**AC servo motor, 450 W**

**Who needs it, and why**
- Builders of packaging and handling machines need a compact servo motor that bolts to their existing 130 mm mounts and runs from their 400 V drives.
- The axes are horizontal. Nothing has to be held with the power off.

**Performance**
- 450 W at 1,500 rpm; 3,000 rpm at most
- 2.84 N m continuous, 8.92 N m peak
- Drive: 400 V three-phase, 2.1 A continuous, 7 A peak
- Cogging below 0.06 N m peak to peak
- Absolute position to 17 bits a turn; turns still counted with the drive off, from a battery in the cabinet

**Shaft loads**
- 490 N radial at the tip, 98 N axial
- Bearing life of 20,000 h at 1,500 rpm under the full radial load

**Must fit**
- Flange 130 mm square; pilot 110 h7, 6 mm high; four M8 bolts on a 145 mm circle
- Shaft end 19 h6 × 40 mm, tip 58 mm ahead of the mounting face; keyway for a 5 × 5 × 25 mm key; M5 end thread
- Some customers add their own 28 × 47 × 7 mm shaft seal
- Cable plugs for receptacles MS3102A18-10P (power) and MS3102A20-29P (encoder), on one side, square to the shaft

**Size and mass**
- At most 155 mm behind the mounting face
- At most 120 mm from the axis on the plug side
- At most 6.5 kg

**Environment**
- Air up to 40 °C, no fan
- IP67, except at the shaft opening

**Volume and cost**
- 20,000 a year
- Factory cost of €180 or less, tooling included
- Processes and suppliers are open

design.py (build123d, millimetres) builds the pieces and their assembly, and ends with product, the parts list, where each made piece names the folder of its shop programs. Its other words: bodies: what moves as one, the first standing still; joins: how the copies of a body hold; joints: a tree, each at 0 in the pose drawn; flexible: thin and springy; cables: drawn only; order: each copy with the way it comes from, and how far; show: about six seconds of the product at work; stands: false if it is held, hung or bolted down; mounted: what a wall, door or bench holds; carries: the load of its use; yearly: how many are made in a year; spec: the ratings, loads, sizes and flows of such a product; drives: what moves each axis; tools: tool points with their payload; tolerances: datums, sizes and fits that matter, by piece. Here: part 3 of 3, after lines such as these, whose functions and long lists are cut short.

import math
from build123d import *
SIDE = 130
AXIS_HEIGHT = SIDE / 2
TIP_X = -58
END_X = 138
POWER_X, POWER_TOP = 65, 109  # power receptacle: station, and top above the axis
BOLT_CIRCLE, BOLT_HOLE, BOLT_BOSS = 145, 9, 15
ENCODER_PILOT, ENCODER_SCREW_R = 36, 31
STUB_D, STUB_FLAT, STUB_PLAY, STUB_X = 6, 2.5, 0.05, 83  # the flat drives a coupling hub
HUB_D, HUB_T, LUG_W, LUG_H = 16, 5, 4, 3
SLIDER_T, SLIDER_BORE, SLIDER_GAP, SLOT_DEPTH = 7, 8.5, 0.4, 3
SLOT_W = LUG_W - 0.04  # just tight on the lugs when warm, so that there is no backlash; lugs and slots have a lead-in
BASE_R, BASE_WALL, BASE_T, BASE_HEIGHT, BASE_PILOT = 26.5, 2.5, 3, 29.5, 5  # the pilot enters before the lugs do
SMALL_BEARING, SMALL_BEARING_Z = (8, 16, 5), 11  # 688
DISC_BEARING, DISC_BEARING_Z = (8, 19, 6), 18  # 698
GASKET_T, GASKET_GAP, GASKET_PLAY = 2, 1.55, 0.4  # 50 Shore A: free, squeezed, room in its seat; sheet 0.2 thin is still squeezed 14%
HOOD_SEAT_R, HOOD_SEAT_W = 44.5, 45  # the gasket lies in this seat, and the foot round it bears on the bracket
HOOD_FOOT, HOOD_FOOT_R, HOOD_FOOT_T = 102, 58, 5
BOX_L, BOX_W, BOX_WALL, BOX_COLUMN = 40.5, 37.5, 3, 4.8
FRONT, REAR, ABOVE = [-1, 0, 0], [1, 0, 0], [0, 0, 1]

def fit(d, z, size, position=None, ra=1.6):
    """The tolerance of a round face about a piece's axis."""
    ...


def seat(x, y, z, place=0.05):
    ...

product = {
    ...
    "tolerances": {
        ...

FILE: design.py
        "Encoder base": {"general": "ISO 2768-mK", "datums": [[0, BASE_R - 4, 0], [ENCODER_PILOT / 2, 0, -BASE_PILOT / 2]],
                         "features": [fit(ENCODER_PILOT, -BASE_PILOT / 2, "h7"), fit(SMALL_BEARING[1], SMALL_BEARING_Z + 2, "H7", 0.03), fit(DISC_BEARING[1], DISC_BEARING_Z + 2, "H7", 0.03),
                                      seat(0, BASE_R - 1.5, BASE_HEIGHT)]},
        "Encoder spindle": {"general": "ISO 2768-fH", "features": [fit(DISC_BEARING[0], 2 * HUB_T, "h7"), fit(STUB_D, HUB_T / 2, "js7", 0.02)]},
        "Coupling hub": {"features": [seat(HUB_D / 2 - 2, side * LUG_W / 2, HUB_T + 1, 0.01) for side in (-1, 1)]},
        "Coupling slider": {"features": [flank for side in (-1, 1) for flank in (seat(HUB_D / 2 - 2, side * SLOT_W / 2, SLOT_DEPTH / 2, 0.01),
                                                                                 seat(side * SLOT_W / 2, HUB_D / 2 - 2, SLIDER_T - SLOT_DEPTH / 2, 0.01))]},
        "Encoder cover": {"general": "ISO 2768-mK", "datums": [[0, 2 - HOOD_FOOT / 2, 0]], "features": [seat(0, 2 - HOOD_SEAT_R, GASKET_GAP)]},
        "Connector box": {"general": "ISO 2768-mK", "datums": [[BOX_L / 2 - 3, BOX_W / 2 - 3, 0]], "features": [seat(0, BOX_W / 2 - 1.5, GASKET_GAP)]},
    },
    "stands": False,
    "mounted": ["Flange-1"],
    "carries": [{"on": ["Shaft-1"], "newtons": 490}],
    "spec": {
        # 450 W is the output at the shaft. IP67 holds everywhere but at the shaft's opening, which has no oil seal
        "size": [END_X - TIP_X, SIDE, AXIS_HEIGHT + POWER_TOP], "grams": 5500, "volts": 400, "watts": 450, "ip": 67, "rpm": 3000,
        "mates": [["Flange-1", f"PCD {BOLT_CIRCLE}"], ["Shaft-1", "M5"]],
        "loads": [{"on": "Shaft-1", "newtons": 490, "way": [0, 0, -1], "at": [TIP_X, 0, AXIS_HEIGHT]},
                  {"on": "Shaft-1", "newtons": 98, "way": REAR, "at": [TIP_X, 0, AXIS_HEIGHT]}, {"joint": "shaft", "newton_metres": 8.92}],
    },
}
